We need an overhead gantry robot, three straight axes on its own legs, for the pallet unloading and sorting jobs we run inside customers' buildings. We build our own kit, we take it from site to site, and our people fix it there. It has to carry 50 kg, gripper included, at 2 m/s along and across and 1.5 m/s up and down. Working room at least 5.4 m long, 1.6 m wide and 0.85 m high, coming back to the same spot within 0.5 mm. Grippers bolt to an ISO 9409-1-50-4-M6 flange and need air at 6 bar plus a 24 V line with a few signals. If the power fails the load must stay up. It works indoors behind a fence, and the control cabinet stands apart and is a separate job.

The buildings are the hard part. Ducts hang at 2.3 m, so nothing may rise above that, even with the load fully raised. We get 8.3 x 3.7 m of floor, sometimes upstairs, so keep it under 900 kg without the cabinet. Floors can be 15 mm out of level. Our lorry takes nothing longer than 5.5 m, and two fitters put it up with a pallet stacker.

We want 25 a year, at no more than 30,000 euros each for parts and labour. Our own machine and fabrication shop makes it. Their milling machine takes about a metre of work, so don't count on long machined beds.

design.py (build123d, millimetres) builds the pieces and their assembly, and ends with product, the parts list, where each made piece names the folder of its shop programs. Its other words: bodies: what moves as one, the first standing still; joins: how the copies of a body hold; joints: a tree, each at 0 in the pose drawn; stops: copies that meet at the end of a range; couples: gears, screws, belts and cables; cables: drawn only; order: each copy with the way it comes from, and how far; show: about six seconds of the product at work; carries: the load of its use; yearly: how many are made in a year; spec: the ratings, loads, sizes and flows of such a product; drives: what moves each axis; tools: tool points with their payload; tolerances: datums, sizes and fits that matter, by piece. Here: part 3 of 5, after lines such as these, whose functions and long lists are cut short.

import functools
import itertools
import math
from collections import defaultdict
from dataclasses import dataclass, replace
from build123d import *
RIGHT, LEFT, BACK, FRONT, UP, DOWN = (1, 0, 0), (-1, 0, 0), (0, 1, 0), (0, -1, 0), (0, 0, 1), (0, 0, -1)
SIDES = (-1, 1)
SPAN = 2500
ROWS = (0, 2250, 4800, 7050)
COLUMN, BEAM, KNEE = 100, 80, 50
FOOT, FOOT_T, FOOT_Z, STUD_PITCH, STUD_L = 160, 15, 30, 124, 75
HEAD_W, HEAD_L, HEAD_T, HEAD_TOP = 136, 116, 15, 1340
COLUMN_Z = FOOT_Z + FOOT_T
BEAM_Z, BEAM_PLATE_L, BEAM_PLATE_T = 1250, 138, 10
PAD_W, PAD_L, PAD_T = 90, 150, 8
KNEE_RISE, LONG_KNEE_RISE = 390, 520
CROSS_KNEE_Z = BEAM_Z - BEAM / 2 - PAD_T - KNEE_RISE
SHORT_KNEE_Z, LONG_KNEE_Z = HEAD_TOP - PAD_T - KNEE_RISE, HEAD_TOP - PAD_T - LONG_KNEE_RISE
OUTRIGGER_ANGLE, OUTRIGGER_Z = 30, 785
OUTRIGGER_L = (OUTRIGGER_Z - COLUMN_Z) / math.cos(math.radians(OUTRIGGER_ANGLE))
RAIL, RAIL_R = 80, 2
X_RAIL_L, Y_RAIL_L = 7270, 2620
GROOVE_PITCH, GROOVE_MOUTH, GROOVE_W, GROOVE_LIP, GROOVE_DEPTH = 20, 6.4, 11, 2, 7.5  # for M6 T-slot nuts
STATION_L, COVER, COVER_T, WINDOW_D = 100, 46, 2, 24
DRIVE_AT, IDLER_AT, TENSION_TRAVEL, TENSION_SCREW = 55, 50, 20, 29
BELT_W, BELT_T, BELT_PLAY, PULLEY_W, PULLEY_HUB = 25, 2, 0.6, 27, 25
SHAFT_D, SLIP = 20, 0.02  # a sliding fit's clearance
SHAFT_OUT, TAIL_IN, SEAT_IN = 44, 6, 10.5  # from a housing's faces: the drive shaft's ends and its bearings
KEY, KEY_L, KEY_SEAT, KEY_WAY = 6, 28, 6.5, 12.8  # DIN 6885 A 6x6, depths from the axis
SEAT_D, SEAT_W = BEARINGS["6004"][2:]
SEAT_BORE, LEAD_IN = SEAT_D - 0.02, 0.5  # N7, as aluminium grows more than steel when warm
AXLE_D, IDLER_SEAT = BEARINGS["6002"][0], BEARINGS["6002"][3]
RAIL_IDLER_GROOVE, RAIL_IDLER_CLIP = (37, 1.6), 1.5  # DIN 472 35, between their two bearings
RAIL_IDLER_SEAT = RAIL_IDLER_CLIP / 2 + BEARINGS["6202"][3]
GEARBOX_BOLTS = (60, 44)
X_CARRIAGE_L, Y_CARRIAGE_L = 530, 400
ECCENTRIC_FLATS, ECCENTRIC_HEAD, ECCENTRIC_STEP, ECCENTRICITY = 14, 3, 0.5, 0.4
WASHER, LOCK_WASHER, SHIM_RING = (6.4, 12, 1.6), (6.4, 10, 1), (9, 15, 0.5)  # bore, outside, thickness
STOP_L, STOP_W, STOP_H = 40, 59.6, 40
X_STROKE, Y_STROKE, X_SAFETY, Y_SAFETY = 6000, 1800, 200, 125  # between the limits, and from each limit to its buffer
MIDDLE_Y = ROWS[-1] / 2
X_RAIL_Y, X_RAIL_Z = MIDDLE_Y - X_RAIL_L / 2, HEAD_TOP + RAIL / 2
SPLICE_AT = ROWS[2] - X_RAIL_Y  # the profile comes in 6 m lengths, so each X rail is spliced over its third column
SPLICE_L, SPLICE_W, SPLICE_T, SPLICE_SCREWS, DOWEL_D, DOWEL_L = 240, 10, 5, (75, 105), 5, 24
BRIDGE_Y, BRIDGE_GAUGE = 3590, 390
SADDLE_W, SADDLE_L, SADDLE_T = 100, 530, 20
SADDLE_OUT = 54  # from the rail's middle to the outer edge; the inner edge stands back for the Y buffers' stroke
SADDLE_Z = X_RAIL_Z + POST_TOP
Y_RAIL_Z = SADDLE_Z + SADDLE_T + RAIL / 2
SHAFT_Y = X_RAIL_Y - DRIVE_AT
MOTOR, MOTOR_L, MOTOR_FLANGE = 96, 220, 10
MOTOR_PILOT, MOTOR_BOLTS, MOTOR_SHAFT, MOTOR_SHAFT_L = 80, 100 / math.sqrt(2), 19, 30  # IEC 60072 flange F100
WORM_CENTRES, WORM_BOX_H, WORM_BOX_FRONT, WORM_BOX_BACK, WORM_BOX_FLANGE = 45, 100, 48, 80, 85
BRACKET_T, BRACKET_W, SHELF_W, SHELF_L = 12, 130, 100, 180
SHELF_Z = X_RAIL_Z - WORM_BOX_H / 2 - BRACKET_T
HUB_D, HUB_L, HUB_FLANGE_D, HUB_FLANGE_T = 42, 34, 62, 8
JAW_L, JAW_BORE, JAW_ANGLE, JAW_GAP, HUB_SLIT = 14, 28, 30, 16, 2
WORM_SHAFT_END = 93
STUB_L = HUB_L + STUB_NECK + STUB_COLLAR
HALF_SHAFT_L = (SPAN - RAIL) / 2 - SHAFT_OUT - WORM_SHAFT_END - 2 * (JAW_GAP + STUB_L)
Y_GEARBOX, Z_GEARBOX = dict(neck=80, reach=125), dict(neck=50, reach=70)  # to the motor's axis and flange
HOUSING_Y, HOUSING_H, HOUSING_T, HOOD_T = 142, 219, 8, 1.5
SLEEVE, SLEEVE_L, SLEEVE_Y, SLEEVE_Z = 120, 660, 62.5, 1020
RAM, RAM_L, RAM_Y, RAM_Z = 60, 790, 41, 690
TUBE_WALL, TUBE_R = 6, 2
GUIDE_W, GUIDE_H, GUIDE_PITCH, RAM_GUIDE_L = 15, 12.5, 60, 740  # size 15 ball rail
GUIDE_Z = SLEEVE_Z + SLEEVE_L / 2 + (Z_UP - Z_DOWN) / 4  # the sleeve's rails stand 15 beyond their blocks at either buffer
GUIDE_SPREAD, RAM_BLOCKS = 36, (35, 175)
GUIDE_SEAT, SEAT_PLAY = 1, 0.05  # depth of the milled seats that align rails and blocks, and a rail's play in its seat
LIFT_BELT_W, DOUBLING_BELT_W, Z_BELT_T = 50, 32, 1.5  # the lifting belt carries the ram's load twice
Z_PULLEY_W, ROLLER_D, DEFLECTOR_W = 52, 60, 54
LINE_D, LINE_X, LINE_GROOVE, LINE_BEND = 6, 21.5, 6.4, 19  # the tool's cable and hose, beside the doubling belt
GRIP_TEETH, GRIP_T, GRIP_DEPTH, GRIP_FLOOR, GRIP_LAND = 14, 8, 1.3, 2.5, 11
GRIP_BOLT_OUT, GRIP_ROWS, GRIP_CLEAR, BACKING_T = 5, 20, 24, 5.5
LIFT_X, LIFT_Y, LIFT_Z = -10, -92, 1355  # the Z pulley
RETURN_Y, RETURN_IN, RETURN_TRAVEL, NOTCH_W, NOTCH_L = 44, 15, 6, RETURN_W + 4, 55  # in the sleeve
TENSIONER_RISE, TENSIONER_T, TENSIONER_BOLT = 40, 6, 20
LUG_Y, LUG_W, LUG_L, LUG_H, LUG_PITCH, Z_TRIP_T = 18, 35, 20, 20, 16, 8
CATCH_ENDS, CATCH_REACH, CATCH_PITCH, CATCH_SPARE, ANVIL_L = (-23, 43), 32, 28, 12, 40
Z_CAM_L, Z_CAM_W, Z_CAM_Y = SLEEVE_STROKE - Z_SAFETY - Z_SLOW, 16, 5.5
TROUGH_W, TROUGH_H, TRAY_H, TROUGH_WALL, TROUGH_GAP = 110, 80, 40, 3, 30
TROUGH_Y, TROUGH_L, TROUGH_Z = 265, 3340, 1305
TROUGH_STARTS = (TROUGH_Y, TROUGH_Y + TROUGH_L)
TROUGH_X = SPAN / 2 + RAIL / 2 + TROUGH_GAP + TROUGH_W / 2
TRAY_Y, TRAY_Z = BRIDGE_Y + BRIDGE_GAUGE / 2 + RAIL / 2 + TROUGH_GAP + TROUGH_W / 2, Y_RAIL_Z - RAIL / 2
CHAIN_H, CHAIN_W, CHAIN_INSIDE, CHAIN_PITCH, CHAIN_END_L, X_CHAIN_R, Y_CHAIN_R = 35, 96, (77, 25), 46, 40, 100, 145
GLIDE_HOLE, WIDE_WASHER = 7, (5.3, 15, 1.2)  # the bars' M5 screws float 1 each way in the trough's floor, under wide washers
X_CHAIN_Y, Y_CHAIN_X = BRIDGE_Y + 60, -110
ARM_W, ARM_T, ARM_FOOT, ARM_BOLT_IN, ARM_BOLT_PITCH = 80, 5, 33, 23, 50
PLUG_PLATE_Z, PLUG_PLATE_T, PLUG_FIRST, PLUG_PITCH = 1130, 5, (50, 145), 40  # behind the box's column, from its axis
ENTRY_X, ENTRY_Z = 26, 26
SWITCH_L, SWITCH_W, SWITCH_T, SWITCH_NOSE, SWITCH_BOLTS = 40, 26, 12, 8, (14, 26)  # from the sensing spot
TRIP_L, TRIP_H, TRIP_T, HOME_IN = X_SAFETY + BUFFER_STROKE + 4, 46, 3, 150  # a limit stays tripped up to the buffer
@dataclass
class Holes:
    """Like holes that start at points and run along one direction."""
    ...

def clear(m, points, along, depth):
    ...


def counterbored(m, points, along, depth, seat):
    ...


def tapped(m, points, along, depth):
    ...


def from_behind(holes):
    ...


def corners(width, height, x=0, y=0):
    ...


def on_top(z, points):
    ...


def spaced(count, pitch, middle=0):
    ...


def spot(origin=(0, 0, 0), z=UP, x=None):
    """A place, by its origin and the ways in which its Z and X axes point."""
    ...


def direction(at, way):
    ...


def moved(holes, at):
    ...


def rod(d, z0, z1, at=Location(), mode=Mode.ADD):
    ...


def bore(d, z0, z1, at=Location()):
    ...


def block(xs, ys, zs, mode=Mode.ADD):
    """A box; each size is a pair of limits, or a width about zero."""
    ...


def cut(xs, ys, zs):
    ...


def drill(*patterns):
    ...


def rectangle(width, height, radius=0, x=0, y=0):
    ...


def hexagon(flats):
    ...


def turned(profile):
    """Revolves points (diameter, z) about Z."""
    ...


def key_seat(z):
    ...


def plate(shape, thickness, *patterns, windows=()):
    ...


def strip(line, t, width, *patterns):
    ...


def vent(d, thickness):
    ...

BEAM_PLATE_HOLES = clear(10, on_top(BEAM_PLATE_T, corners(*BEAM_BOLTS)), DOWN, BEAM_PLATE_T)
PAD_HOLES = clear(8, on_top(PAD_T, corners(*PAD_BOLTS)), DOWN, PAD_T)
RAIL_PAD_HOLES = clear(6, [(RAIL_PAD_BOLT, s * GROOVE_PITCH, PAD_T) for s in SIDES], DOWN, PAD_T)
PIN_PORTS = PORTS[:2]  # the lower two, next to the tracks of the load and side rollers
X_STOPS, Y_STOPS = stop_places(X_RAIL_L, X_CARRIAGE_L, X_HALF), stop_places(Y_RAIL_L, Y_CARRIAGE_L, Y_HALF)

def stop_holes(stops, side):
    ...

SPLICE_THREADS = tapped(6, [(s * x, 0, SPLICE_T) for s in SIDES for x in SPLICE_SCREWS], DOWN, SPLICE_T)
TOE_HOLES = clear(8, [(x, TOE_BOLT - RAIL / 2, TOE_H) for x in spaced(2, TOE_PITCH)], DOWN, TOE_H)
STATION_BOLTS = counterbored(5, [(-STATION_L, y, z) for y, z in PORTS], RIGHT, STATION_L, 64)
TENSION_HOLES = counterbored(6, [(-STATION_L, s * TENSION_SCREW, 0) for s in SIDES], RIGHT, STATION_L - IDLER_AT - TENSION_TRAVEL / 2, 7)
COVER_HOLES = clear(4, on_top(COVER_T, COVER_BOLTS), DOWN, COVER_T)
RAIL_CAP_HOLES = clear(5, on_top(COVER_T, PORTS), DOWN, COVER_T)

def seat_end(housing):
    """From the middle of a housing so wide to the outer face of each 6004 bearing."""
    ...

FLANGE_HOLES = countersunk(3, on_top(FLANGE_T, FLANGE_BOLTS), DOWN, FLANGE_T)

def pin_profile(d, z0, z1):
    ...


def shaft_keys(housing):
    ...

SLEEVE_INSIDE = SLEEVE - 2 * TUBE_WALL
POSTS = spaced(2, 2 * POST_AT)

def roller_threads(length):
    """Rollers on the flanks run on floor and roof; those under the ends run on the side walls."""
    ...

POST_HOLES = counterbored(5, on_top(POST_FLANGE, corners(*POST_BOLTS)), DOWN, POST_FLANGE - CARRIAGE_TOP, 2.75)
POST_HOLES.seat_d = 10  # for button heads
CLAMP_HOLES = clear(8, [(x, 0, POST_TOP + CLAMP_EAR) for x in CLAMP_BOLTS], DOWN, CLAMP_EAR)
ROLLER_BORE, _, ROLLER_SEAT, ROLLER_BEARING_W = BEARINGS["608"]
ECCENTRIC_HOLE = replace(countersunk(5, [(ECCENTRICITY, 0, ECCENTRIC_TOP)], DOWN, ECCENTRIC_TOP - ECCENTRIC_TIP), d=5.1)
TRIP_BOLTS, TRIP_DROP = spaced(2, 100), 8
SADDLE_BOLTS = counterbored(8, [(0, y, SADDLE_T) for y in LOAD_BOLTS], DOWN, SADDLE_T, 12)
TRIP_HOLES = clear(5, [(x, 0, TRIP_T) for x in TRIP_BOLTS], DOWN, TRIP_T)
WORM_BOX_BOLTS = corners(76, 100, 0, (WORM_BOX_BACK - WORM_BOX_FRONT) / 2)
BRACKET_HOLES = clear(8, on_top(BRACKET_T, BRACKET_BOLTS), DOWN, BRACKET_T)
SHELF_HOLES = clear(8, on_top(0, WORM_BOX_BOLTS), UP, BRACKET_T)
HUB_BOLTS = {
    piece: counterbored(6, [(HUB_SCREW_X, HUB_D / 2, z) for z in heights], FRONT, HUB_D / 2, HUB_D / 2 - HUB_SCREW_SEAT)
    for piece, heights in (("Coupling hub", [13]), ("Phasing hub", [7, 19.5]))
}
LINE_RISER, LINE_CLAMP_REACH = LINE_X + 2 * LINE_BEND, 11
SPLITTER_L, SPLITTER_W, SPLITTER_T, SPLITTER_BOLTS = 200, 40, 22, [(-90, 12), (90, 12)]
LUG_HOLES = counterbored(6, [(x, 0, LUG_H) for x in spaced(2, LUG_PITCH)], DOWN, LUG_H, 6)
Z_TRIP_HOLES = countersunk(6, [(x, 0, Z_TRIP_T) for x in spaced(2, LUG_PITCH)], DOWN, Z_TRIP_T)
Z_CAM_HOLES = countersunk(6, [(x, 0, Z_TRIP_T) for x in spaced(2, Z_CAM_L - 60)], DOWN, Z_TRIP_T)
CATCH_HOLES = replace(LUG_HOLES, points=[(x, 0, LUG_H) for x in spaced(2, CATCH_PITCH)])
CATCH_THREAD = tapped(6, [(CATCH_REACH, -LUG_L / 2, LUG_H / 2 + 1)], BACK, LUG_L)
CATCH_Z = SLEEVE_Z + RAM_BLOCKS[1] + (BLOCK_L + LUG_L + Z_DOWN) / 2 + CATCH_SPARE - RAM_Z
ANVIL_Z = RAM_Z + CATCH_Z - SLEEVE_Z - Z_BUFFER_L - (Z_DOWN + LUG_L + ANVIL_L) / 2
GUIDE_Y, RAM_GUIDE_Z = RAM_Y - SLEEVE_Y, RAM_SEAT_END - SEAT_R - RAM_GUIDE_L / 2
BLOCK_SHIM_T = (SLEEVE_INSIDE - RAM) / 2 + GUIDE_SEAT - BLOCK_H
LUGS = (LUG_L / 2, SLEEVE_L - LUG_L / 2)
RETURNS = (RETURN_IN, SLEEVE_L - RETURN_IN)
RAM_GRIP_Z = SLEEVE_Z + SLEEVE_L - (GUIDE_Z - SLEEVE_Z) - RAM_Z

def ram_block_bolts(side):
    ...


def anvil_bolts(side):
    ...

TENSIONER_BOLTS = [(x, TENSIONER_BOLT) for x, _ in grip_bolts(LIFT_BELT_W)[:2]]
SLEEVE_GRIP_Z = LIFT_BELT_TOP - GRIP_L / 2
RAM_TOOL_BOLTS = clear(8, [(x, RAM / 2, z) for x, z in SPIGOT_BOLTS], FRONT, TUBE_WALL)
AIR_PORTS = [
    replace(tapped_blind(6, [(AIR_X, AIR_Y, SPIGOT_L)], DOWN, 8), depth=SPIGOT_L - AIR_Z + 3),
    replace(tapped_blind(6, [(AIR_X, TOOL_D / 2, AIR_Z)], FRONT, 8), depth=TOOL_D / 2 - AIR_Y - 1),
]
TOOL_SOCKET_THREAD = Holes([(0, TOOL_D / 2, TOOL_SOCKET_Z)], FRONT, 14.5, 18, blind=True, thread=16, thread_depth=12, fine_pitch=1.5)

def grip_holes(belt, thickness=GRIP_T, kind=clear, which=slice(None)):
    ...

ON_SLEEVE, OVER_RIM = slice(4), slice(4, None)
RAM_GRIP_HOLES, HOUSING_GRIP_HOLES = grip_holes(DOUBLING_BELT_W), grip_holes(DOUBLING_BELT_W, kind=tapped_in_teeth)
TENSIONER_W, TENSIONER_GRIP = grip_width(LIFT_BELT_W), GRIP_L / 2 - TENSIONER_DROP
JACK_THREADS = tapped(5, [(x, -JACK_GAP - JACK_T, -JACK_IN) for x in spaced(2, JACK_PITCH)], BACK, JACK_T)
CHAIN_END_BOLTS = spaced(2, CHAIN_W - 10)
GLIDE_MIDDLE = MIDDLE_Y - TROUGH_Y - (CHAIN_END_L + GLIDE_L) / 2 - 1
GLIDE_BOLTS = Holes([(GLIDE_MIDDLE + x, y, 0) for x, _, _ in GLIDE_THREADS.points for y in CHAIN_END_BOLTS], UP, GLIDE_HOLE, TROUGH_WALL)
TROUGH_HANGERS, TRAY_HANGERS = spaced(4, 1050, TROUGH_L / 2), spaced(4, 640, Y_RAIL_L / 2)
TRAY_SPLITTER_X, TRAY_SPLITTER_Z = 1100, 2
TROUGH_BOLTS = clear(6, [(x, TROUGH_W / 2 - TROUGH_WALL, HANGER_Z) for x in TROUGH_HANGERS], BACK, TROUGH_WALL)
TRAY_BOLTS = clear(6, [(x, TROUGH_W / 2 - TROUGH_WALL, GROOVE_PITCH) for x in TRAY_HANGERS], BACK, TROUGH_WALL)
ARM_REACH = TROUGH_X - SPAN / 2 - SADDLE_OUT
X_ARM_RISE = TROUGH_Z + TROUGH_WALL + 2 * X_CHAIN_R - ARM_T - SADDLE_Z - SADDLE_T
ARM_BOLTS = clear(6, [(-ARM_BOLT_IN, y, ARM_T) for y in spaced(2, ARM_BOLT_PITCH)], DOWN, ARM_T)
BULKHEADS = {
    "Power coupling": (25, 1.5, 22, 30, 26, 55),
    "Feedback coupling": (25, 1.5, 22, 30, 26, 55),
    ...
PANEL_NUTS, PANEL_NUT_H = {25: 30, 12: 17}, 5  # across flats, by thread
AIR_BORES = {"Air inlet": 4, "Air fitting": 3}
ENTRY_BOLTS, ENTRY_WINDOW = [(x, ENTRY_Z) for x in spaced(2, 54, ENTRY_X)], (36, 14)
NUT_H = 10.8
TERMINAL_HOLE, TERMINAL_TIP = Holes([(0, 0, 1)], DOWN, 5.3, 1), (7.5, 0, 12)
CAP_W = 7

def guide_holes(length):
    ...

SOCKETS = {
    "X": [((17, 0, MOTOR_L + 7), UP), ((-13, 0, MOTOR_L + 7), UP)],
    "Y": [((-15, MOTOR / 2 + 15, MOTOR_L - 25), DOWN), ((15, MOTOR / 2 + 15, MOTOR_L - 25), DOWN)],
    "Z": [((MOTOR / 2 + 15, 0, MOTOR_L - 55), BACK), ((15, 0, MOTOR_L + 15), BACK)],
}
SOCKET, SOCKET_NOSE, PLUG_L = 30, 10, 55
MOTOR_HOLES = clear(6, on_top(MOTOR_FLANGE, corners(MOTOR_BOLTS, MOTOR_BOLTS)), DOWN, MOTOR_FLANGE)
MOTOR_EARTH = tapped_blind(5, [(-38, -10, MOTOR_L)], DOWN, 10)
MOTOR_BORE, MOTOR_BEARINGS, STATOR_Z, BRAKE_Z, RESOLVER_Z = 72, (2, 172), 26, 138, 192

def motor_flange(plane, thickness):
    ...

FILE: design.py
def make_motor(sockets):
    with BuildPart() as part:
        extrude(rectangle(MOTOR, MOTOR, 8), MOTOR_L)
        for x, y in corners(MOTOR, MOTOR):
            extrude(Plane.XY.offset(MOTOR_FLANGE) * rectangle(40, 40, 7, x, y), MOTOR_L, mode=Mode.SUBTRACT)
        for z in (STATOR_Z, MOTOR_BEARINGS[1] + 14):  # seams of the end shields
            seam = rectangle(MOTOR, MOTOR) - rectangle(MOTOR - 2, MOTOR - 2)
            extrude(Plane.XY.offset(z) * seam, 1.5, mode=Mode.SUBTRACT)
        block(18, (-MOTOR / 2 - 0.5, -MOTOR / 2), (STATOR_Z + 4, STATOR_Z + 32))  # rating plate
        rod(MOTOR_PILOT - 0.04, -3, 0)
        for point, way in sockets:
            with Locations(point):
                Box(SOCKET, SOCKET, SOCKET)
            rod(23, 0, SOCKET / 2 + SOCKET_NOSE, spot(point, way))  # M23 connector
        bore(22, -3, RESOLVER_Z)
        bore(SEAT_D, MOTOR_BEARINGS[0], MOTOR_BEARINGS[1] + 12)
        bore(MOTOR_BORE, STATOR_Z, BRAKE_Z + 28)
        bore(52, RESOLVER_Z, RESOLVER_Z + 20)
        drill(MOTOR_HOLES, MOTOR_EARTH)
    return part.part


def make_rotor():
    with BuildPart() as part:
        rod(MOTOR_SHAFT, -MOTOR_SHAFT_L, 0)
        block((0, KEY_WAY - 0.8), KEY, (2 - MOTOR_SHAFT_L, -8))  # key
        rod(SHAFT_D, 0, RESOLVER_Z + 18)
        rod(42, STATOR_Z + 12, STATOR_Z + 88)  # magnets
        rod(58, BRAKE_Z + 1, BRAKE_Z + 5)  # brake disc
        rod(30, RESOLVER_Z + 2, RESOLVER_Z + 16)
    return part.part


def make_stator():
    with BuildPart() as part:
        rod(MOTOR_BORE - 6, 0, 100)
        rod(MOTOR_BORE, 12, 88)
        bore(43, 0, 100)
    return part.part


def make_brake():
    with BuildPart() as part:
        turned([(60, 0), (MOTOR_BORE, 0), (MOTOR_BORE, 28), (26, 28), (26, 5.2), (60, 5.2)])
    return part.part


def make_motor_plug():
    with BuildPart() as part:
        turned([(0, SOCKET_NOSE), (23, SOCKET_NOSE), (23, 0), (27, 0), (27, 18), (23, 20), (23, 40), (16, PLUG_L), (0, PLUG_L)])
    return part.part


# The worm gearbox's output runs along X through the origin; its worm stands behind that.
WORM_AXIS, OUTPUT_AXIS = Pos(0, WORM_CENTRES, 0), spot(z=RIGHT, x=BACK)
X_MOTOR_SEAT = WORM_AXIS * Pos(0, 0, WORM_BOX_FLANGE)
WORM_BOX_THREADS = [
    tapped(8, on_top(-WORM_BOX_H / 2, WORM_BOX_BOLTS), UP, 16),
    tapped(6, on_top(WORM_BOX_FLANGE, corners(MOTOR_BOLTS, MOTOR_BOLTS, 0, WORM_CENTRES)), DOWN, 12),
]
WORM_BEARINGS, WHEEL_BEARING_X, BELLOWS_Z = (-32, 24), 22, 35


def make_worm_case():
    with BuildPart() as part:
        block(MOTOR, (-WORM_BOX_FRONT, WORM_BOX_BACK), WORM_BOX_H)
        for x, z in corners(44, 44):  # pockets between the ribs of the front
            extrude(Plane.XZ.offset(WORM_BOX_FRONT) * rectangle(34, 34, 5, x, z), -6, mode=Mode.SUBTRACT)
        extrude(Plane.XZ.offset(WORM_BOX_FRONT) * hexagon(12), 5)  # oil plug
        rod(68, WORM_BOX_H / 2, WORM_BOX_FLANGE, WORM_AXIS)
        motor_flange(Plane((0, WORM_CENTRES, WORM_BOX_FLANGE)), -12)
        bore(78, -WHEEL_BEARING_X + 2, WHEEL_BEARING_X - 2, OUTPUT_AXIS)
        bore(47, -MOTOR / 2, MOTOR / 2, OUTPUT_AXIS)
        bore(28, WORM_BEARINGS[0] - 2, BELLOWS_Z, WORM_AXIS)
        bore(44, BELLOWS_Z - 2, WORM_BOX_FLANGE, WORM_AXIS)
        bore(MOTOR_PILOT, WORM_BOX_FLANGE - 4, WORM_BOX_FLANGE, WORM_AXIS)
        drill(*WORM_BOX_THREADS, moved(MOTOR_CLAMP_ACCESS, X_MOTOR_SEAT))
    return part.part


def make_wheel_shaft():
    with BuildPart() as part:
        turned(pin_profile(SHAFT_D, -WORM_SHAFT_END, WORM_SHAFT_END))
        rod(25, -MOTOR / 2 - 2, MOTOR / 2 + 2)
        rod(30, -WHEEL_BEARING_X + 0.1, WHEEL_BEARING_X - 0.1)
        for s in SIDES:
            key_seat(s * (WORM_SHAFT_END - HUB_L / 2))
    return part.part


def make_worm_wheel():
    with BuildPart() as part:
        turned([(30, -10), (74, -10), (74, -8.5), (68, -4.5), (65.6, 0), (68, 4.5), (74, 8.5), (74, 10), (30, 10)])
    return part.part


def make_worm():
    threads = [(d, z + dz) for z in spaced(6, 7) for d, dz in ((15, -2.6), (22.5, -1), (22.5, 1), (15, 2.6))]
    with BuildPart() as part:
        turned([(0, WORM_BEARINGS[0]), (12, WORM_BEARINGS[0]), (12, -23), *threads, (12, 23), (12, BELLOWS_Z + 14), (0, BELLOWS_Z + 14)])
    return part.part


# The slit hub that clamps a motor's shaft, measured from the motor's flange face
MOTOR_CLAMP_X, MOTOR_CLAMP_Z = -12.8, -13
MOTOR_CLAMP_BOLT = counterbored(4, [(MOTOR_CLAMP_X, 20, MOTOR_CLAMP_Z)], FRONT, 20, 17)
MOTOR_CLAMP_THREAD = tapped(4, [(MOTOR_CLAMP_X, -1, MOTOR_CLAMP_Z)], FRONT, 16)
MOTOR_CLAMP_ACCESS = Holes([(MOTOR_CLAMP_X, 0, MOTOR_CLAMP_Z)], BACK, 9, MOTOR)


def motor_clamp(length):
    bore(MOTOR_SHAFT, -length, 0)
    cut((0, KEY_WAY - 0.5), KEY, (-length, 0))
    cut((-MOTOR, 0), 2, (-length, 0))
    drill(MOTOR_CLAMP_BOLT, MOTOR_CLAMP_THREAD)


def make_bellows_coupling():
    folds = [(d, z + dz) for z in spaced(4, 2.5, -31) for d, dz in ((30, -1.25), (37, 0))]
    with BuildPart() as part:
        low = BELLOWS_Z - WORM_BOX_FLANGE
        turned([(12, low), (38, low), (38, -36), *folds, (30, -26), (38, -26), (38, -5), (0, -5), (0, -26), (28, -26), (28, -36), (12, -36)])
        motor_clamp(26)
    return part.part


# A right-angle gearbox bolts on with z = 0; its hollow output is about Z, and its motor lies along X.
def motor_seat(neck, reach):
    return spot((reach, 0, neck), RIGHT, UP)


def angle_bolts(neck, reach):
    return clear(6, on_top(neck + RAIL / 2, corners(*GEARBOX_BOLTS)), DOWN, neck + RAIL / 2)


def draw_bolt(neck, reach):
    """Holds the drive shaft in the hollow output."""
    end = neck + RAIL / 2
    return counterbored(6, [(0, 0, end)], DOWN, end, end - SHAFT_OUT - 8)


def angle_threads(neck, reach):
    return tapped(6, [(reach, y, z) for y, z in corners(MOTOR_BOLTS, MOTOR_BOLTS, 0, neck)], LEFT, 12)


def make_angle_case(neck, reach):
    seat = motor_seat(neck, reach)
    with BuildPart() as part:
        extrude(rectangle(RAIL, RAIL - 16, 8), neck)
        extrude(Plane.XY.offset(neck) * rectangle(RAIL, RAIL, 8), RAIL / 2, both=True)
        rod(76, RAIL / 2 - reach - 5, 0, seat)
        motor_flange(Plane(seat), -12)
        bore(35.1, 0, neck + 35)
        bore(60, neck - 16, neck + 26)
        bore(36.1, 20 - reach, 0, seat)
        bore(MOTOR_PILOT, -4, 0, seat)
        bore(14, 0, neck + RAIL)
        drill(angle_bolts(neck, reach), angle_threads(neck, reach), moved(MOTOR_CLAMP_ACCESS, seat))
    return part.part


def make_angle_output(neck, reach):
    with BuildPart() as part:
        turned([(0, 1), (35, 1), (35, neck + 10), (56, neck + 16), (56, neck + 24), (35, neck + 24), (35, neck + 34.9), (0, neck + 34.9)])
        bore(SHAFT_D, 0, SHAFT_OUT)
        cut((0, KEY_WAY), KEY, (0, SHAFT_OUT))
        drill(draw_bolt(neck, reach))
    return part.part


def make_angle_input(neck, reach):
    with BuildPart() as part:
        turned([(0, 18.5 - reach), (18, 18.5 - reach), (29, 28 - reach), (29, 32 - reach), (36, 32 - reach), (36, -5), (0, -5)])
        motor_clamp(MOTOR_SHAFT_L + 1)
    return part.part


SWITCH_HOLES = counterbored(4, [(x, 0, SWITCH_T) for x in SWITCH_BOLTS], DOWN, SWITCH_T, 7)
SPLITTER_HOLES = counterbored(4, on_top(SPLITTER_T, SPLITTER_BOLTS), DOWN, SPLITTER_T, 15)
SPLITTER_PORTS, PORT_H = spaced(3, 45), 10
CHAIN_END_HOLES = counterbored(4, [(0, y, CHAIN_H) for y in CHAIN_END_BOLTS], DOWN, CHAIN_H, CHAIN_H - 8)
# Cables in the chains: place across the chain, diameter
LANES = {
    "air": (-32, LINE_D), "tool": (-24, LINE_D),
    "Y power": (-13, 11), "Y feedback": (-1, 8), "Z power": (11, 11), "Z feedback": (23, 8), "sensors": (32, 6),
}
ENTRY_LEADS, ENTRY_TRUNK, LEAD_D = (-12, -5, 2), 11, 4
ENTRY_HOLES = clear(4, [(x - ENTRY_X, 0, 8) for x, _ in ENTRY_BOLTS], DOWN, 8)
LINE_CLAMP_HOLE, LINE_OFF_WALL = clear(4, [(0, 0, 2)], DOWN, 2), HOUSING_Y - SLEEVE_Y - RETURN_Y - ROLLER_D / 2
CLIP_HOLE = clear(6, [(0, 0, 2)], DOWN, 2)


def make_switch():
    return plate(rectangle(SWITCH_L, SWITCH_W, 2, SWITCH_L / 2 - SWITCH_NOSE), SWITCH_T, SWITCH_HOLES)


def make_splitter():
    with BuildPart() as part:
        extrude(rectangle(SPLITTER_L, SPLITTER_W, 4), SPLITTER_T)
        for x in SPLITTER_PORTS:
            rod(14, 0, SPLITTER_T + PORT_H, Pos(x, 0, 0))
        drill(SPLITTER_HOLES)
    return part.part


def chain_section(start, end):
    width, height = CHAIN_INSIDE
    block((start, end), CHAIN_W, (0, CHAIN_H))
    cut((start, end), width, tuple(spaced(2, height, CHAIN_H / 2)))


def make_chain_end():
    with BuildPart() as part:
        chain_section(-CHAIN_END_L / 2, CHAIN_END_L / 2)
        drill(CHAIN_END_HOLES)
    return part.part


def make_chain_link():
    with BuildPart() as part:
        chain_section(0, CHAIN_PITCH)
        for stretch in ((0, CHAIN_PITCH / 4), (3 * CHAIN_PITCH / 4, CHAIN_PITCH)):
            cut(stretch, CHAIN_INSIDE[0], (0, CHAIN_H))
    return part.part


def make_entry_plate():
    ways = [*[(x, LEAD_D) for x in ENTRY_LEADS], (ENTRY_TRUNK, LANES["sensors"][1])]
    return plate(rectangle(68, 26, 4), 8, ENTRY_HOLES, *[Holes([(x, 0, 8)], DOWN, d, 8) for x, d in ways])


def make_bulkhead(piece):
    m, _, length, collar, body, height = BULKHEADS[piece]
    with BuildPart() as part:
        shank = [(0, -length), (m - 1, -length), (m, 0.5 - length), (m, 0)]
        turned([*shank, (collar, 0), (collar, 4), (body, 4), (body, height - 1), (body - 2, height), (0, height)])
        if piece in AIR_BORES:
            bore(AIR_BORES[piece], -length, height)
    return part.part


def make_panel_nut(m):
    return plate(hexagon(PANEL_NUTS[m]), PANEL_NUT_H, vent(m, PANEL_NUT_H))


def make_line_clamp():
    eye = spot((LINE_CLAMP_REACH, 0, LINE_OFF_WALL), BACK)
    with BuildPart() as part:
        block((-5, LINE_CLAMP_REACH), 10, (0, 2))
        rod(LINE_D + 3, -5, 5, eye)
        bore(LINE_D, -5, 5, eye)
        drill(LINE_CLAMP_HOLE)
    return part.part


def make_cable_clip():
    return strip([(-8, 0), (11, 0), (11, 11.5), (34, 11.5)], 2, 14, CLIP_HOLE)


# ---------------------------------------------------------------- putting it together

PLACES, BODIES, JOINS, NAMED = defaultdict(list), defaultdict(list, frame=[]), [], {}
CARRIED_BY = {"X": "frame", "Y": "bridge", "Z": "trolley"}  # the body that carries each axis's drive
DEFLECTORS, RETURN_ROLLERS = ("lower deflector", "upper deflector"), ("lower return roller", "upper return roller")
group_numbers = defaultdict(lambda: itertools.count(1))


def join(how, first, *others):
    JOINS.extend([first, other, how] for other in others)


class Group:
    """Copies that are built up together, placed in the group's own frame, in their order of assembly."""

    def __init__(self, name, at, body):
        self.name, self.at, self.body, self.steps = f"{name} {next(group_numbers[name])}", at, body, []

    def copy(self, piece, at=Location(), body=None):
        PLACES[piece].append(self.at * at)
        name = f"{piece}-{len(PLACES[piece])}"
        BODIES[body or self.body].append(name)
        return name

    def step(self, names, way=UP, travel=60):
        self.steps.append({"put": names, "from": direction(self.at, way), "travel": travel})
        return names

    def put(self, piece, at=Location(), way=UP, travel=60, body=None):
        return self.step([self.copy(piece, at, body)], way, travel)[0]

    def put_all(self, piece, places, way=UP, travel=60, body=None):
        return self.step([self.copy(piece, at, body) for at in places], way, travel)

    def thread(self, *names):
        self.steps.append({"put": list(names), "in_place": "threaded"})
        return names[0]

    def screws(self, piece, holes, *places, body=None, clear_by=20):
        """A screw in each of the holes of the like pieces at these places."""
        places, out = places or [Location()], -Vector(holes.along)
        seats = [at * spot(Vector(point) - out * holes.seat_depth, out) for at in places for point in holes.points]
        return self.put_all(piece, seats, direction(places[0], out), int(piece.rpartition("x")[2]) + clear_by, body)

    def group(self, name, at=Location(), body=None):
        return Group(name, self.at * at, body or self.body)

    def mount(self, group, way=UP, travel=100):
        self.steps.append({"group": group.name, "steps": group.steps})
        self.step([f"@{group.name}"], way, travel)


def level_foot(site, at, weldment, way=UP):
    """Stands a weldment's foot plate between nuts on the four studs of a floor plate."""
    studs = [at * Pos(x, y, 0) for x, y in corners(STUD_PITCH, STUD_PITCH)]
    site.put("Floor plate", at)
    site.put_all("Levelling stud", [stud * Pos(0, 0, STUD_L) for stud in studs])
    site.put_all("Nut M12", [stud * Pos(0, 0, FOOT_Z - NUT_H) for stud in studs])
    site.mount(weldment, way)
    site.put_all("Nut M12", [stud * Pos(0, 0, COLUMN_Z) for stud in studs])


def face_of(side, y, way, z):
    """A frame on a column's face, with X out of the face and Z up."""
    return spot(Vector(side * SPAN / 2, y, z) + Vector(way) * COLUMN / 2, UP, way)


UPRIGHT = spot(z=RIGHT, x=BACK)  # a plate that lies against such a face

def weld_knee(weldment, at, piece, rise, top):
    pad = weldment.put("Knee pad", at * UPRIGHT, direction(at, LEFT))
    knee = weldment.put(piece, at * Pos(PAD_T, 0, 0) * Rot(0, 45, 0), direction(at, FRONT))
    head = weldment.put(top, at * spot((PAD_T + rise, 0, rise + PAD_T), DOWN, RIGHT), direction(at, FRONT), 100)
    join("weld", knee, pad, head)  # MIG fillets, as are all welds of the frame
    return head


def erect_frame(site):
    kinds = {
        -1: ("Left column", "Outrigger column", "Middle column", "Right column"),
        1: ("Box column", "Middle column", "Middle column", "Left column"),
    }
    for side in SIDES:
        for y, piece in zip(ROWS, kinds[side]):
            at = Pos(side * SPAN / 2, y, 0)
            post = site.group("column", at)
            plates = [post.put("Foot plate", Pos(0, 0, FOOT_Z))]
            shaft = post.put(piece, Pos(0, 0, COLUMN_Z) * Rot(0, 0, 180 if y == ROWS[-1] else 0))
            plates.append(post.put("Head plate", Pos(0, 0, HEAD_TOP - HEAD_T)))
            if y in ROWS[1:-1]:
                inward = (-side, 0, 0)
                plates.append(post.put("Doubler", spot((-side * COLUMN / 2, 0, CROSS_KNEE_Z), inward, UP), inward))
            if piece == "Box column":
                plates.append(post.put("Plug plate", Pos(0, 0, PLUG_PLATE_Z), BACK))
            join("weld", shaft, *plates)
            level_foot(site, at, post)

    for y, piece, way in ((ROWS[0], "Drive beam", FRONT), (ROWS[-1], "End beam", BACK)):
        portal = site.group("portal")
        beam = portal.put(piece, spot((0, y, BEAM_Z), RIGHT, FRONT))
        for side in SIDES:
            end = portal.put("Beam plate", face_of(side, y, (-side, 0, 0), BEAM_Z) * UPRIGHT, (side, 0, 0))
            join("weld", beam, end, weld_knee(portal, face_of(side, y, (-side, 0, 0), CROSS_KNEE_Z), "Knee", KNEE_RISE, "Doubler"))
        site.mount(portal, way, 120)
        for side in SIDES:
            site.screws("Cap screw M10x20", BEAM_PLATE_HOLES, face_of(side, y, (-side, 0, 0), BEAM_Z) * UPRIGHT)
            site.screws("Cap screw M8x16", PAD_HOLES, face_of(side, y, (-side, 0, 0), CROSS_KNEE_Z) * UPRIGHT, clear_by=100)

    knees = [(y, way, "Long knee", LONG_KNEE_RISE, LONG_KNEE_Z) for y, way in ((ROWS[0], BACK), (ROWS[-1], FRONT))]
    knees += [(y, way, "Knee", KNEE_RISE, SHORT_KNEE_Z) for y in ROWS[1:-1] for way in (FRONT, BACK)]
    rail_pads = {side: [] for side in SIDES}
    for side, (y, way, piece, rise, z) in itertools.product(SIDES, knees):
        at, brace = face_of(side, y, way, z), site.group("knee")
        weld_knee(brace, at, piece, rise, "Rail pad")
        site.mount(brace, way, 30)
        site.screws("Cap screw M8x16", PAD_HOLES, at * UPRIGHT, clear_by=150)
        rail_pads[side].append(PLACES["Rail pad"][-1])

    at, prop = face_of(-1, ROWS[1], LEFT, OUTRIGGER_Z), site.group("outrigger")
    reach = PAD_T + OUTRIGGER_L * math.sin(math.radians(OUTRIGGER_ANGLE))
    floor = at * Pos(reach, 0, -OUTRIGGER_Z)
    foot = prop.put("Foot plate", floor * Pos(0, 0, FOOT_Z))
    leg = prop.put("Outrigger", at * Pos(PAD_T, 0, 0) * Rot(0, 180 - OUTRIGGER_ANGLE, 0))
    join("weld", leg, foot, prop.put("Knee pad", at * UPRIGHT, RIGHT))
    level_foot(site, floor, prop)
    site.screws("Cap screw M8x16", PAD_HOLES, at * UPRIGHT)
    return rail_pads


def build_carriage(module, x, length, body):
    car = module.group("carriage", Pos(x, 0, 0), body)
    name = car.put("X carriage" if length == X_CARRIAGE_L else "Y carriage")
    for threads in roller_threads(length):
        out = -Vector(threads.along)
        seats = [spot(Vector(point) - Vector(ECCENTRICITY, 0, 0), out, RIGHT) for point in threads.points]
        car.put_all("Washer", seats, out, 20)
        for seat in seats:
            roller = car.group("roller", seat * Pos(0, 0, WASHER[2]))
            bearing = roller.put("Bearing 608")
            join("overmould", roller.put("Tread", Pos(0, 0, ROLLER_BEARING_W / 2), travel=20), bearing)
            car.mount(roller, out, 20)
        car.put_all("Eccentric", seats, out, 20)
        car.screws("Flush screw M5x20", ECCENTRIC_HOLE, *seats)
    posts = [Pos(x, 0, 0) for x in POSTS]
    car.put_all("Load post", posts)
    car.screws("Button screw M5x12", POST_HOLES, *posts)
    module.mount(car, LEFT, x + length)
    return name


def fit_bearing(group, size, at, way, inner_body, outer_body):
    return group.step([group.copy(f"Inner ring {size}", at, inner_body), group.copy(f"Outer ring {size}", at, outer_body)], way, 80)


def fit_flanges(pulley, body):
    for side in (Location(), Rot(180, 0, 0)):
        at = side * Pos(0, 0, PULLEY_W / 2)
        pulley.put("Pulley flange", at, direction(at, UP), 20, body)
        pulley.screws("Flush screw M3x8", FLANGE_HOLES, at, body=body)


def fit_drive_set(group, pieces, width, at, way, body):
    """Housing, pulley, keyed shaft, bearings, circlips and cap; the Z of `at` points to the shaft's free end."""
    housing = group.put(pieces[0])
    if pieces[1] == "Drive pulley":
        flanged = group.group("pulley", at, body)
        wheel = flanged.put(pieces[1])
        fit_flanges(flanged, body)
        group.mount(flanged, way, 120)
    else:
        wheel = group.put(pieces[1], at, way, 120, body)
    keyed, keys = group.group("keyed shaft", at, body), shaft_keys(width)
    shaft = keyed.put(pieces[2])
    keyed.put("Key", Pos(0, 0, keys[0]), RIGHT, 10)
    group.mount(keyed, direction(at, UP), width + 20)
    for end in (at, at * Rot(180, 0, 0)):
        way, seat = direction(end, UP), end * Pos(0, 0, seat_end(width))
        inner, outer = fit_bearing(group, "6004", seat * Pos(0, 0, -SEAT_W), way, body, group.body)
        join("press", inner, shaft)
        join("press", outer, housing)
        group.put("Circlip 20", seat, way, 60, body)
        group.put("Circlip 42", seat, way, 60)
    join("press", group.put("Sealing cap", end * Pos(0, 0, width / 2 - LEAD_IN - CAP_W), way, 10), housing)
    group.put("Key", at * Pos(0, 0, keys[1]), direction(at, RIGHT), 10, body)
    return wheel, shaft


def build_idler(parent, piece, at, body):
    """A wheel with two bearings between its shoulder and a circlip."""
    idler = parent.group("idler", at)
    wheel = idler.put(piece, body=body)
    for z in (-IDLER_SEAT, 0):
        _, outer = fit_bearing(idler, "6002", Pos(0, 0, z), UP, parent.body, body)
        join("press", outer, wheel)
    idler.put("Circlip 32", Pos(0, 0, IDLER_SEAT), body=body)
    return idler, wheel


def build_rail_idler(station, at, body):
    """A toothed idler with its circlip, two bearings, flanges and spacers."""
    idler = station.group("idler", at)
    wheel = idler.put("Idler pulley", body=body)
    idler.put("Circlip 35", Pos(0, 0, -RAIL_IDLER_CLIP / 2), body=body)
    for way in (DOWN, UP):
        _, outer = fit_bearing(idler, "6202", spot(Vector(way) * RAIL_IDLER_CLIP / 2, way), way, station.body, body)
        join("press", outer, wheel)
    fit_flanges(idler, body)
    for way in (DOWN, UP):
        idler.put("Idler spacer", spot(Vector(way) * RAIL_IDLER_SEAT, way), way)
    return idler, wheel


def fit_roller(parent, pieces, room, at, way, body):
    """A roller, its axle and its spacer, between walls that are `room` apart."""
    roller, NAMED[body] = build_idler(parent, pieces[0], at, body)
    roller.put(pieces[1], way=DOWN, travel=100)
    roller.put(pieces[2], Pos(0, 0, IDLER_SEAT))
    parent.mount(roller, way)
    parent.put("Shim ring", at * Pos(0, 0, -room / 2), way)


def close_station(module, station, at, way):
    module.mount(station, way, 30)
    module.screws("Cap screw M5x50", STATION_BOLTS, at)
    cover = at * spot((-STATION_L, 0, 0), LEFT, FRONT)
    module.put("Station cover", cover, way)
    module.screws("Button screw M4x10", COVER_HOLES, cover)


def splice_x_rail(module):
    """The dowel centres the two lengths. The diamond pin, lands up and down, levels the tracks and bears the holes' scatter."""
    first = module.put("X rail")
    for piece, (y, z) in zip(("Dowel", "Diamond pin"), PIN_PORTS):
        join("press", first, module.put(piece, spot((SPLICE_AT - DOWEL_L / 2, y, z), RIGHT, UP), RIGHT, DOWEL_L))
    grooves = [place for s in SIDES for place in (((s * RAIL / 2, 0), (0, s, 0)), ((s * GROOVE_PITCH, -RAIL / 2), DOWN))]
    bars = [spot(Vector(SPLICE_AT, y, z) - Vector(out) * (GROOVE_LIP + SPLICE_T), out, RIGHT) for (y, z), out in grooves]
    module.put_all("Splice bar", bars, RIGHT, SPLICE_L)
    module.put("X rail extension", Pos(X_RAIL_L, 0, 0) * Rot(0, 0, 180), RIGHT, SPLICE_L)
    for bar in bars:
        face = bar * Pos(0, 0, GROOVE_LIP)
        module.put_all("Washer", [face * Pos(point) for point in SPLICE_THREADS.points], direction(bar, UP), 20)
        module.screws("Button screw M6x8", SPLICE_THREADS, face * Pos(0, 0, WASHER[2]))


def build_module(module, length, stops, carriage, nuts):
    """A rail's carriage, buffers and slot nuts; carriage is its place, length and body."""
    car = build_carriage(module, *carriage)
    buffers = []
    for x, way in zip(stops, (LEFT, RIGHT)):
        stop = module.group("stop", spot((x, 0, 0), UP, -Vector(way)))
        stop.put("Stop block")
        buffers.append(stop.put("Buffer", spot((STOP_L / 2, 0, 0), RIGHT), RIGHT))
        module.mount(stop, way, stops[0] + 60)
    for side in SIDES:
        module.screws("Cap screw M6x16", stop_holes(stops, side))
    for way, half in ((LEFT, [n for n in nuts if n[0][0] < SPLICE_AT]), (RIGHT, [n for n in nuts if n[0][0] > SPLICE_AT])):
        for m, alike in itertools.groupby(half, lambda nut: nut[2]):
            places = [spot(Vector(point) + Vector(inward) * GROOVE_LIP, inward, RIGHT) for point, inward, _ in alike]
            module.put_all(f"Slot nut M{m}", places, way, min(length, SPLICE_AT))
    return car, buffers


def fit_belt_drive(module, length, belt, carriage, output, shaft_body, idler_body):
    """Both stations, the belt and its clamp; output is the side on which the drive shaft stands out."""
    drive = module.group("drive station")
    at = spot((-DRIVE_AT, 0, 0), (0, output, 0), RIGHT)
    pulley, shaft = fit_drive_set(drive, ("Drive station", "Drive pulley", "Drive shaft"), RAIL, at, RIGHT, shaft_body)
    close_station(module, drive, Location(), LEFT)

    far = Pos(length, 0, 0) * Rot(0, 0, 180)
    tension, at = module.group("tension station", far), spot((-IDLER_AT, 0, 0), BACK, RIGHT)
    tension.put("Tension station")
    idler, wheel = build_rail_idler(tension, at, idler_body)
    tension.mount(idler, RIGHT)
    tension.put("Tension axle", at, BACK, 90)
    tension.screws("Cap screw M6x55", TENSION_HOLES)
    close_station(module, tension, far, RIGHT)
    NAMED[idler_body] = dict(pulley=pulley, idler=wheel, belt=module.thread(module.copy(belt, Pos(-DRIVE_AT, 0, 0))))
    at, body = Pos(carriage[0], 0, 0), carriage[2]
    module.put("Belt clamp", at, body=body)
    module.screws("Cap screw M8x20", CLAMP_HOLES, at, body=body)
    return shaft


def fit_toe_clamps(site, at):
    """Two toe clamps on the rail whose centre line passes through `at` along its X."""
    for side in (at, at * Rot(0, 0, 180)):
        toe = side * Pos(0, RAIL / 2, -RAIL / 2)
        site.put("Toe clamp", toe, direction(side, BACK), 15)
        site.screws("Cap screw M8x35", TOE_HOLES, toe)


def switch_places(length, stroke):
    """Along a rail: a limit at each end of the stroke, and home."""
    reach = (stroke + TRIP_L) / 2
    return [length / 2 - reach, length / 2 - reach + HOME_IN, length / 2 + reach]


X_SWITCHES, Y_SWITCHES = switch_places(X_RAIL_L, X_STROKE), switch_places(Y_RAIL_L, Y_STROKE)


def service_nuts(hangers, switches):
    rows = ((hangers, -GROOVE_PITCH, 6), ([x - bolt for x in switches for bolt in SWITCH_BOLTS], GROOVE_PITCH, 4))
    return [((x, -RAIL / 2, z), BACK, m) for places, z, m in rows for x in places]


def fit_services(site, rail_at, switches, piece, channels, bolts):
    """The three switches and the chain's channel, on a rail's -Y side."""
    out = direction(rail_at, FRONT)
    places = [rail_at * spot((x, -RAIL / 2, GROOVE_PITCH), FRONT, LEFT) for x in switches]
    site.put_all("Switch", places, out, 15)
    site.screws("Cap screw M4x12", SWITCH_HOLES, *places)
    for at in channels:
        site.put_all("Trough spacer", [at * spot(Vector(p) + Vector(0, TROUGH_WALL, 0), BACK) for p in bolts.points], out)
        site.put(piece, at, out)
        site.screws("Button screw M6x40", bolts, at)


def screw_on(site, piece, holes, at):
    site.put(piece, at, direction(at, UP))
    site.screws("Cap screw M4x12", holes, at)


def bolt_to_channel(site, piece, holes, at):
    site.put(piece, at, direction(at, UP))
    site.screws("Cap screw M4x16", holes, at)
    site.put_all("Lock nut M4", [at * spot((x, y, -TROUGH_WALL), DOWN) for x, y, _ in holes.points], direction(at, DOWN), 15)


def fit_earth_screw(site, at):
    site.put("Ring terminal", at, direction(at, UP))
    site.screws("Cap screw M5x10", TERMINAL_HOLE, at)


def fit_chain_arm(site, axis, at, rise):
    site.put(f"{axis} chain arm", at)
    site.screws("Cap screw M6x16", ARM_BOLTS, at)
    end = at * Pos(ARM_REACH, 0, rise + ARM_T) * Rot(0, 0, 90)
    site.step([site.copy("Chain end", end), site.copy(f"{axis} chain", end * Pos(CHAIN_END_L / 2, 0, 0))])
    site.screws("Cap screw M4x12", CHAIN_END_HOLES, end)


def fit_bulkhead(site, piece, panel, hole, *way_out):
    """A connector through a panel, and its nut, which may have a way out of a box; gives the two ends of its axis."""
    m, _, length, _, _, height = BULKHEADS[piece]
    at = panel * spot(hole.points[0], -Vector(hole.along))
    site.put(piece, at, direction(at, UP), length + 5)
    nut = site.copy(f"Panel nut M{m}", at * Pos(0, 0, -hole.depth - PANEL_NUT_H))
    site.steps.append({"put": [nut], "path": [direction(site.at, move) for move in (direction(at, (0, 0, -length - 5)), *way_out)]})
    return [(site.at * at * Pos(0, 0, z)).position for z in (height, -length)]


def fit_trip_plate(site, at):
    site.put("Trip plate", at, direction(at, UP), 10)
    site.screws("Button screw M5x12", TRIP_HOLES, at)


def fit_motor(group, axis, at, hub):
    out = direction(at, UP)
    parts = [group.copy(f"{axis} motor", at), group.copy("Rotor", at, f"{axis} rotor")]
    parts += [group.copy("Stator", at * Pos(0, 0, STATOR_Z)), group.copy("Resolver", at * Pos(0, 0, RESOLVER_Z))]
    parts += [group.copy("Motor bearing", at * Pos(0, 0, z)) for z in MOTOR_BEARINGS]
    parts.append(group.copy("Brake", at * Pos(0, 0, BRAKE_Z)))
    group.step(parts, out, 40)
    group.screws("Cap screw M6x20", MOTOR_HOLES, at)
    group.screws("Cap screw M4x12", MOTOR_CLAMP_BOLT, at, body=f"{axis} rotor", clear_by=60)
    join("clamp", hub, parts[1])
    NAMED[f"{axis} motor"] = parts[:2]


def plug_in_motors(site):
    for axis, sockets in SOCKETS.items():
        at = PLACES[f"{axis} motor"][0]
        for point, way in sockets:
            site.put("Motor plug", at * spot(point, way) * Pos(0, 0, SOCKET / 2), direction(at, way), 15, CARRIED_BY[axis])
        NAMED[f"{axis} plugs"] = [(plug * Pos(0, 0, PLUG_L)).position for plug in PLACES["Motor plug"][-2:]]


def fit_geared_motor(group, axis, at, sizes):
    seat = at * motor_seat(**sizes)
    gears = [group.copy(f"{axis} gear input", seat, f"{axis} rotor"), group.copy(f"{axis} gear output", at, f"{axis} shaft")]
    group.step([group.copy(f"{axis} gear case", at), *gears], direction(at, UP))
    group.screws(f"Cap screw M6x{sizes['neck'] + 50}", angle_bolts(**sizes), at)
    group.screws("Cap screw M6x20", draw_bolt(**sizes), at, body=f"{axis} shaft", clear_by=100)
    fit_motor(group, axis, seat, gears[0])
    NAMED[f"{axis} gears"] = gears


def fit_hub(group, at, shaft, way, piece="Coupling hub"):
    join("clamp", group.put(piece, at, direction(at, way), 40, "X shaft"), shaft)
    group.screws("Cap screw M6x20", HUB_BOLTS[piece], at, body="X shaft")


def lay_x_rail(site, side, pads):
    at = spot((side * SPAN / 2, X_RAIL_Y, X_RAIL_Z), UP, BACK)
    bolts = [(pad * Pos(x, y, 0)).position for pad in pads for x, y, _ in RAIL_PAD_HOLES.points]
    nuts = [(tuple(Plane(at).to_local_coords(bolt)), UP, 6) for bolt in bolts]
    if side > 0:
        nuts += service_nuts([x + y - X_RAIL_Y for y in TROUGH_STARTS for x in TROUGH_HANGERS], X_SWITCHES)
    module, car = site.group("X module", at), (BRIDGE_Y - X_RAIL_Y, X_CARRIAGE_L, "bridge")
    splice_x_rail(module)
    NAMED["X stops"] = build_module(module, X_RAIL_L, X_STOPS, car, nuts)
    shaft = fit_belt_drive(module, X_RAIL_L, "X belt", car, side, "X shaft", "right X idler" if side > 0 else "left X idler")
    fit_hub(module, spot((-DRIVE_AT, side * (RAIL / 2 + SHAFT_OUT - HUB_L), 0), (0, side, 0), RIGHT), shaft, UP)
    site.mount(module, (side, 0, 0), 150)
    for y in ROWS:
        fit_toe_clamps(site, at * Pos(y - X_RAIL_Y, 0, 0))
    site.put_all("Lock washer", [pad * Pos(point) for pad in pads for point in RAIL_PAD_HOLES.points], DOWN, 20)
    site.screws("Cap screw M6x16", RAIL_PAD_HOLES, *[pad * Pos(0, 0, LOCK_WASHER[2]) for pad in pads])
    if side > 0:
        troughs = [spot((TROUGH_X, y, TROUGH_Z), UP, BACK) for y in TROUGH_STARTS]
        fit_services(site, at, X_SWITCHES, "X trough", troughs, TROUGH_BOLTS)
        site.put_all("Glide bar", [troughs[0] * Pos(GLIDE_MIDDLE, y, TROUGH_WALL) for y in CHAIN_END_BOLTS])
        under = troughs[0] * Pos(0, 0, -WIDE_WASHER[2])
        site.put_all("Wide washer", [under * Pos(point) for point in GLIDE_BOLTS.points], DOWN, 20)
        site.screws("Button screw M5x12", GLIDE_BOLTS, under)
        bolt_to_channel(site, "Chain end", CHAIN_END_HOLES, spot((TROUGH_X, MIDDLE_Y, TROUGH_Z + TROUGH_WALL), UP, BACK))


def fit_half_shaft(site, side):
    """A tube with a welded stub, a hub and a spider at each end. The hub next to the right rail sets the phase of its belt."""
    at = spot((side * (WORM_SHAFT_END + JAW_GAP), SHAFT_Y, X_RAIL_Z), (side, 0, 0), BACK)
    shaft = site.group("half shaft", at, "X shaft")
    pipe = shaft.put("Half shaft", Pos(0, 0, STUB_L))
    ends = [Location(), spot((0, 0, HALF_SHAFT_L + 2 * STUB_L), DOWN, RIGHT)]
    keyed = (True, side < 0)
    stubs = [shaft.put("Shaft stub" if key else "Plain stub", end, direction(end, DOWN)) for end, key in zip(ends, keyed)]
    join("weld", pipe, *stubs)  # TIG
    for end, stub, key in zip(ends, stubs, keyed):
        if key:
            shaft.put("Key", end * Pos(0, 0, HUB_L / 2), RIGHT, 10)
        fit_hub(shaft, end * spot((0, 0, HUB_L), DOWN, RIGHT), stub, UP, "Coupling hub" if key else "Phasing hub")
        shaft.put("Spider", end * Pos(0, 0, -JAW_GAP / 2), direction(end, DOWN), 20)
    site.mount(shaft, RIGHT, 30)


def fit_x_drive(site):
    """The line shaft goes together from left to right, each coupling pushed into the one before."""
    back, shelf = spot((0, -BEAM / 2, BEAM_Z), FRONT, RIGHT), Pos(0, SHAFT_Y, SHELF_Z)
    bracket = site.group("bracket")
    plates = [bracket.put("Bracket back", back), bracket.put("Bracket shelf", shelf)]
    rib = bracket.put("Bracket rib", spot((BRACKET_T / 2, -BEAM / 2 - BRACKET_T, SHELF_Z), LEFT, FRONT), DOWN, 120)
    join("weld", *plates)  # TIG fillets
    join("weld", rib, *plates)
    site.mount(bracket, FRONT)
    site.screws("Cap screw M8x20", BRACKET_HOLES, back)
    fit_half_shaft(site, -1)

    drive = site.group("X drive", Pos(0, SHAFT_Y, X_RAIL_Z))
    case, shaft = drive.copy("Worm case"), drive.copy("Wheel shaft", OUTPUT_AXIS, "X shaft")
    gears = NAMED["X gears"] = [drive.copy("Worm", WORM_AXIS, "X rotor"), drive.copy("Worm wheel", OUTPUT_AXIS, "X shaft")]
    bellows = drive.copy("Bellows coupling", X_MOTOR_SEAT, "X rotor")
    outputs = [spot(z=(side, 0, 0), x=BACK) for side in SIDES]
    inside = [drive.copy("Worm bearing", WORM_AXIS * Pos(0, 0, z)) for z in WORM_BEARINGS]
    inside += [drive.copy("Taper bearing", out * Pos(0, 0, WHEEL_BEARING_X)) for out in outputs]
    inside += [drive.copy("Lip seal", out * Pos(0, 0, MOTOR / 2 - 8)) for out in outputs]
    drive.step([case, shaft, *gears, bellows, *inside])
    drive.put_all("Key", [out * Pos(0, 0, WORM_SHAFT_END - HUB_L / 2) for out in outputs], BACK, 10, "X shaft")
    for out in outputs:
        fit_hub(drive, out * Pos(0, 0, WORM_SHAFT_END - HUB_L), shaft, UP)
    fit_motor(drive, "X", X_MOTOR_SEAT, bellows)
    site.mount(drive, RIGHT, 120)
    site.screws("Cap screw M8x25", SHELF_HOLES, shelf)
    fit_half_shaft(site, 1)


def fit_bridge(site):
    site.body = "bridge"
    for side in SIDES:
        saddle = spot((side * SPAN / 2, BRIDGE_Y, SADDLE_Z), UP, (side, 0, 0))
        site.put("Saddle", saddle)
        site.screws("Cap screw M8x20", SADDLE_BOLTS, saddle)
    fit_trip_plate(site, saddle * Pos(SADDLE_OUT, 0, TRIP_DROP) * UPRIGHT)
    fit_chain_arm(site, "X", saddle * Pos(SADDLE_OUT, X_CHAIN_Y - BRIDGE_Y, SADDLE_T), X_ARM_RISE)

    car = (Y_RAIL_L / 2, Y_CARRIAGE_L, "trolley")
    driven, guide = [site.group("Y module", spot((Y_RAIL_L / 2, BRIDGE_Y + s * BRIDGE_GAUGE / 2, Y_RAIL_Z), UP, LEFT)) for s in SIDES]
    for module in (driven, guide):
        module.put("Y rail")
    NAMED["Y stops"] = build_module(driven, Y_RAIL_L, Y_STOPS, car, [])
    fit_belt_drive(driven, Y_RAIL_L, "Y belt", car, 1, "Y shaft", "Y idler")
    build_module(guide, Y_RAIL_L, Y_STOPS, car, service_nuts(TRAY_HANGERS, Y_SWITCHES))
    for x, way in ((0, LEFT), (Y_RAIL_L, RIGHT)):
        cap = spot((x, 0, 0), way, UP)
        guide.put("Rail cap", cap, way)
        guide.screws("Button screw M5x12", RAIL_CAP_HOLES, cap)
    for module in (driven, guide):
        site.mount(module)
        for x in spaced(2, SPAN, Y_RAIL_L / 2):
            fit_toe_clamps(site, module.at * Pos(x, 0, 0))
    fit_geared_motor(site, "Y", driven.at * spot((-DRIVE_AT, RAIL / 2, 0), BACK, RIGHT), Y_GEARBOX)
    fit_services(site, guide.at, Y_SWITCHES, "Y tray", [spot((Y_RAIL_L / 2, TRAY_Y, TRAY_Z), UP, LEFT)], TRAY_BOLTS)
    bolt_to_channel(site, "Chain end", CHAIN_END_HOLES, Pos(Y_CHAIN_X, TRAY_Y, TRAY_Z + TROUGH_WALL))
    bolt_to_channel(site, "Splitter", SPLITTER_HOLES, spot((TRAY_SPLITTER_X, TRAY_Y + TROUGH_W / 2, TRAY_Z + TRAY_SPLITTER_Z), BACK, LEFT))
    site.body = "frame"


def fit_ball_guides(group, size, y, rail, length, z, blocks, body):
    """A ball rail on each side of a tube, and its two blocks, which belong to the next stage out."""
    for side in SIDES:
        out, x = (side, 0, 0), side * (size / 2 - GUIDE_SEAT)
        at = spot((x, y, z), out, UP)
        group.put(rail, at, out)
        group.screws("Cap screw M4x12", guide_holes(length), at)
        group.put_all("Ball block", [spot((x, y, height), out, UP) for height in blocks], UP, length + 60, body)


def fit_lifting_belt(sleeve):
    front = spot((LIFT_X, -SLEEVE / 2, 0), FRONT, RIGHT)
    sleeve.put("Belt tensioner", front, FRONT)
    sleeve.screws("Button screw M5x12", clear(5, on_top(TENSIONER_T, TENSIONER_BOLTS), DOWN, TENSIONER_T), front)
    sleeve.put_all("Set screw M5x20", [front * spot((x, -20, z), FRONT) for x, _, z in JACK_THREADS.points], DOWN, 80)
    NAMED["sleeve grip"] = sleeve.put("Sleeve grip", front * Pos(0, SLEEVE_GRIP_Z, 0), FRONT)
    sleeve.put("Lifting belt", front, FRONT)
    lower, upper = [front * Pos(0, y, GRIP_T) for y in (TENSIONER_GRIP, SLEEVE_GRIP_Z)]
    sleeve.put_all("Wide backing", [lower, upper], FRONT)
    sleeve.screws("Button screw M5x20", grip_holes(LIFT_BELT_W, BACKING_T, which=ON_SLEEVE), upper)
    sleeve.screws("Button screw M5x12", grip_holes(LIFT_BELT_W, BACKING_T, which=OVER_RIM), upper)
    sleeve.screws("Button screw M5x12", grip_holes(LIFT_BELT_W, BACKING_T), lower)


def build_telescope(unit):
    sleeve = unit.group("sleeve", Pos(0, SLEEVE_Y, SLEEVE_Z), "sleeve")
    sleeve.put("Sleeve")
    for side in SIDES:
        anvil = sleeve.put("Anvil", spot((side * SLEEVE_INSIDE / 2, GUIDE_Y + CATCH_REACH, ANVIL_Z), (-side, 0, 0), UP), DOWN, 220)
        sleeve.screws("Flush screw M6x14", anvil_bolts(side))
    ram = unit.group("ram", Pos(0, RAM_Y, RAM_Z), "ram")
    ram.put("Ram")
    blocks = [z + SLEEVE_Z - RAM_Z for z in RAM_BLOCKS]
    fit_ball_guides(ram, RAM, 0, "Ram ball rail", RAM_GUIDE_L, RAM_GUIDE_Z, blocks, "sleeve")
    for side in SIDES:
        out = (side, 0, 0)
        shims = [spot((side * (SLEEVE_INSIDE / 2 - BLOCK_SHIM_T), 0, z), out, UP) for z in blocks]
        ram.put_all("Block shim", shims, out, body="sleeve")
        at = spot((side * RAM / 2, 0, CATCH_Z), out, BACK)
        ram.put("Ram catch", at, out)
        ram.screws("Cap screw M6x20", CATCH_HOLES, at)
        x, y, z = CATCH_THREAD.points[0]
        NAMED["ram catch"] = [ram.put("Z buffer", at * spot((x, side * y, z), (0, -side, 0)), DOWN, 25), anvil]
    ram.put("Narrow backing", spot((0, RAM / 2 + BACKING_T, RAM_GRIP_Z), FRONT, RIGHT), BACK)
    grip = spot((0, RAM / 2 + BACKING_T + GRIP_T, RAM_GRIP_Z), FRONT, RIGHT)
    NAMED["ram grip"] = ram.put("Ram grip", grip, BACK)
    ram.screws("Button screw M5x20", from_behind(RAM_GRIP_HOLES), grip)
    sleeve.mount(ram, UP, 1000)
    for z, way, body in zip(RETURNS, (DOWN, UP), RETURN_ROLLERS):
        fit_roller(sleeve, ("Return roller", "Return axle", "Return spacer"), SLEEVE_INSIDE, spot((0, RETURN_Y, z), RIGHT, UP), way, body)
        for side in SIDES:
            sleeve.screws("Button screw M8x16", clear(8, [(side * SLEEVE / 2, RETURN_Y, z)], (-side, 0, 0), TUBE_WALL))
    for side in SIDES:
        sleeve.screws("Flush screw M4x12", ram_block_bolts(side))
    sleeve.thread(sleeve.copy("Doubling belt", spot((0, RETURN_Y, RETURNS[0]), BACK, UP)))
    blocks = spaced(2, 2 * GUIDE_SPREAD, GUIDE_Z - SLEEVE_Z)
    fit_ball_guides(sleeve, SLEEVE, GUIDE_Y, "Sleeve ball rail", SLEEVE_L, SLEEVE_L / 2, blocks, "trolley")
    for side, piece, screw_name, holes in ((-1, "Z trip", "Flush screw M6x14", Z_TRIP_HOLES), (1, "Stop lug", "Cap screw M6x20", LUG_HOLES)):
        places = [spot((side * SLEEVE / 2, LUG_Y, z), (side, 0, 0), BACK) for z in LUGS]
        NAMED[piece] = sleeve.put_all(piece, places, (side, 0, 0))
        sleeve.screws(screw_name, holes, *places)
    cam = spot((-SLEEVE / 2, Z_CAM_Y, SLEEVE_L / 2), LEFT, UP)
    sleeve.put("Z cam", cam, LEFT)
    sleeve.screws("Flush screw M6x14", Z_CAM_HOLES, cam)
    fit_lifting_belt(sleeve)

    at = Pos(0, GUIDE_Y, RAM_Z - SLEEVE_Z)
    tool = sleeve.group("tool plate", at, "ram")
    tool.put("Tool plate")
    for piece, port in zip(("Air fitting", "Air fitting", "Tool socket"), (*AIR_PORTS, TOOL_SOCKET_THREAD)):
        tool.put(piece, spot(port.points[0], -Vector(port.along)), -Vector(port.along), 20)
    sleeve.mount(tool, DOWN)
    sleeve.screws("Cap screw M8x20", RAM_TOOL_BOLTS, at, body="ram")
    unit.mount(sleeve)
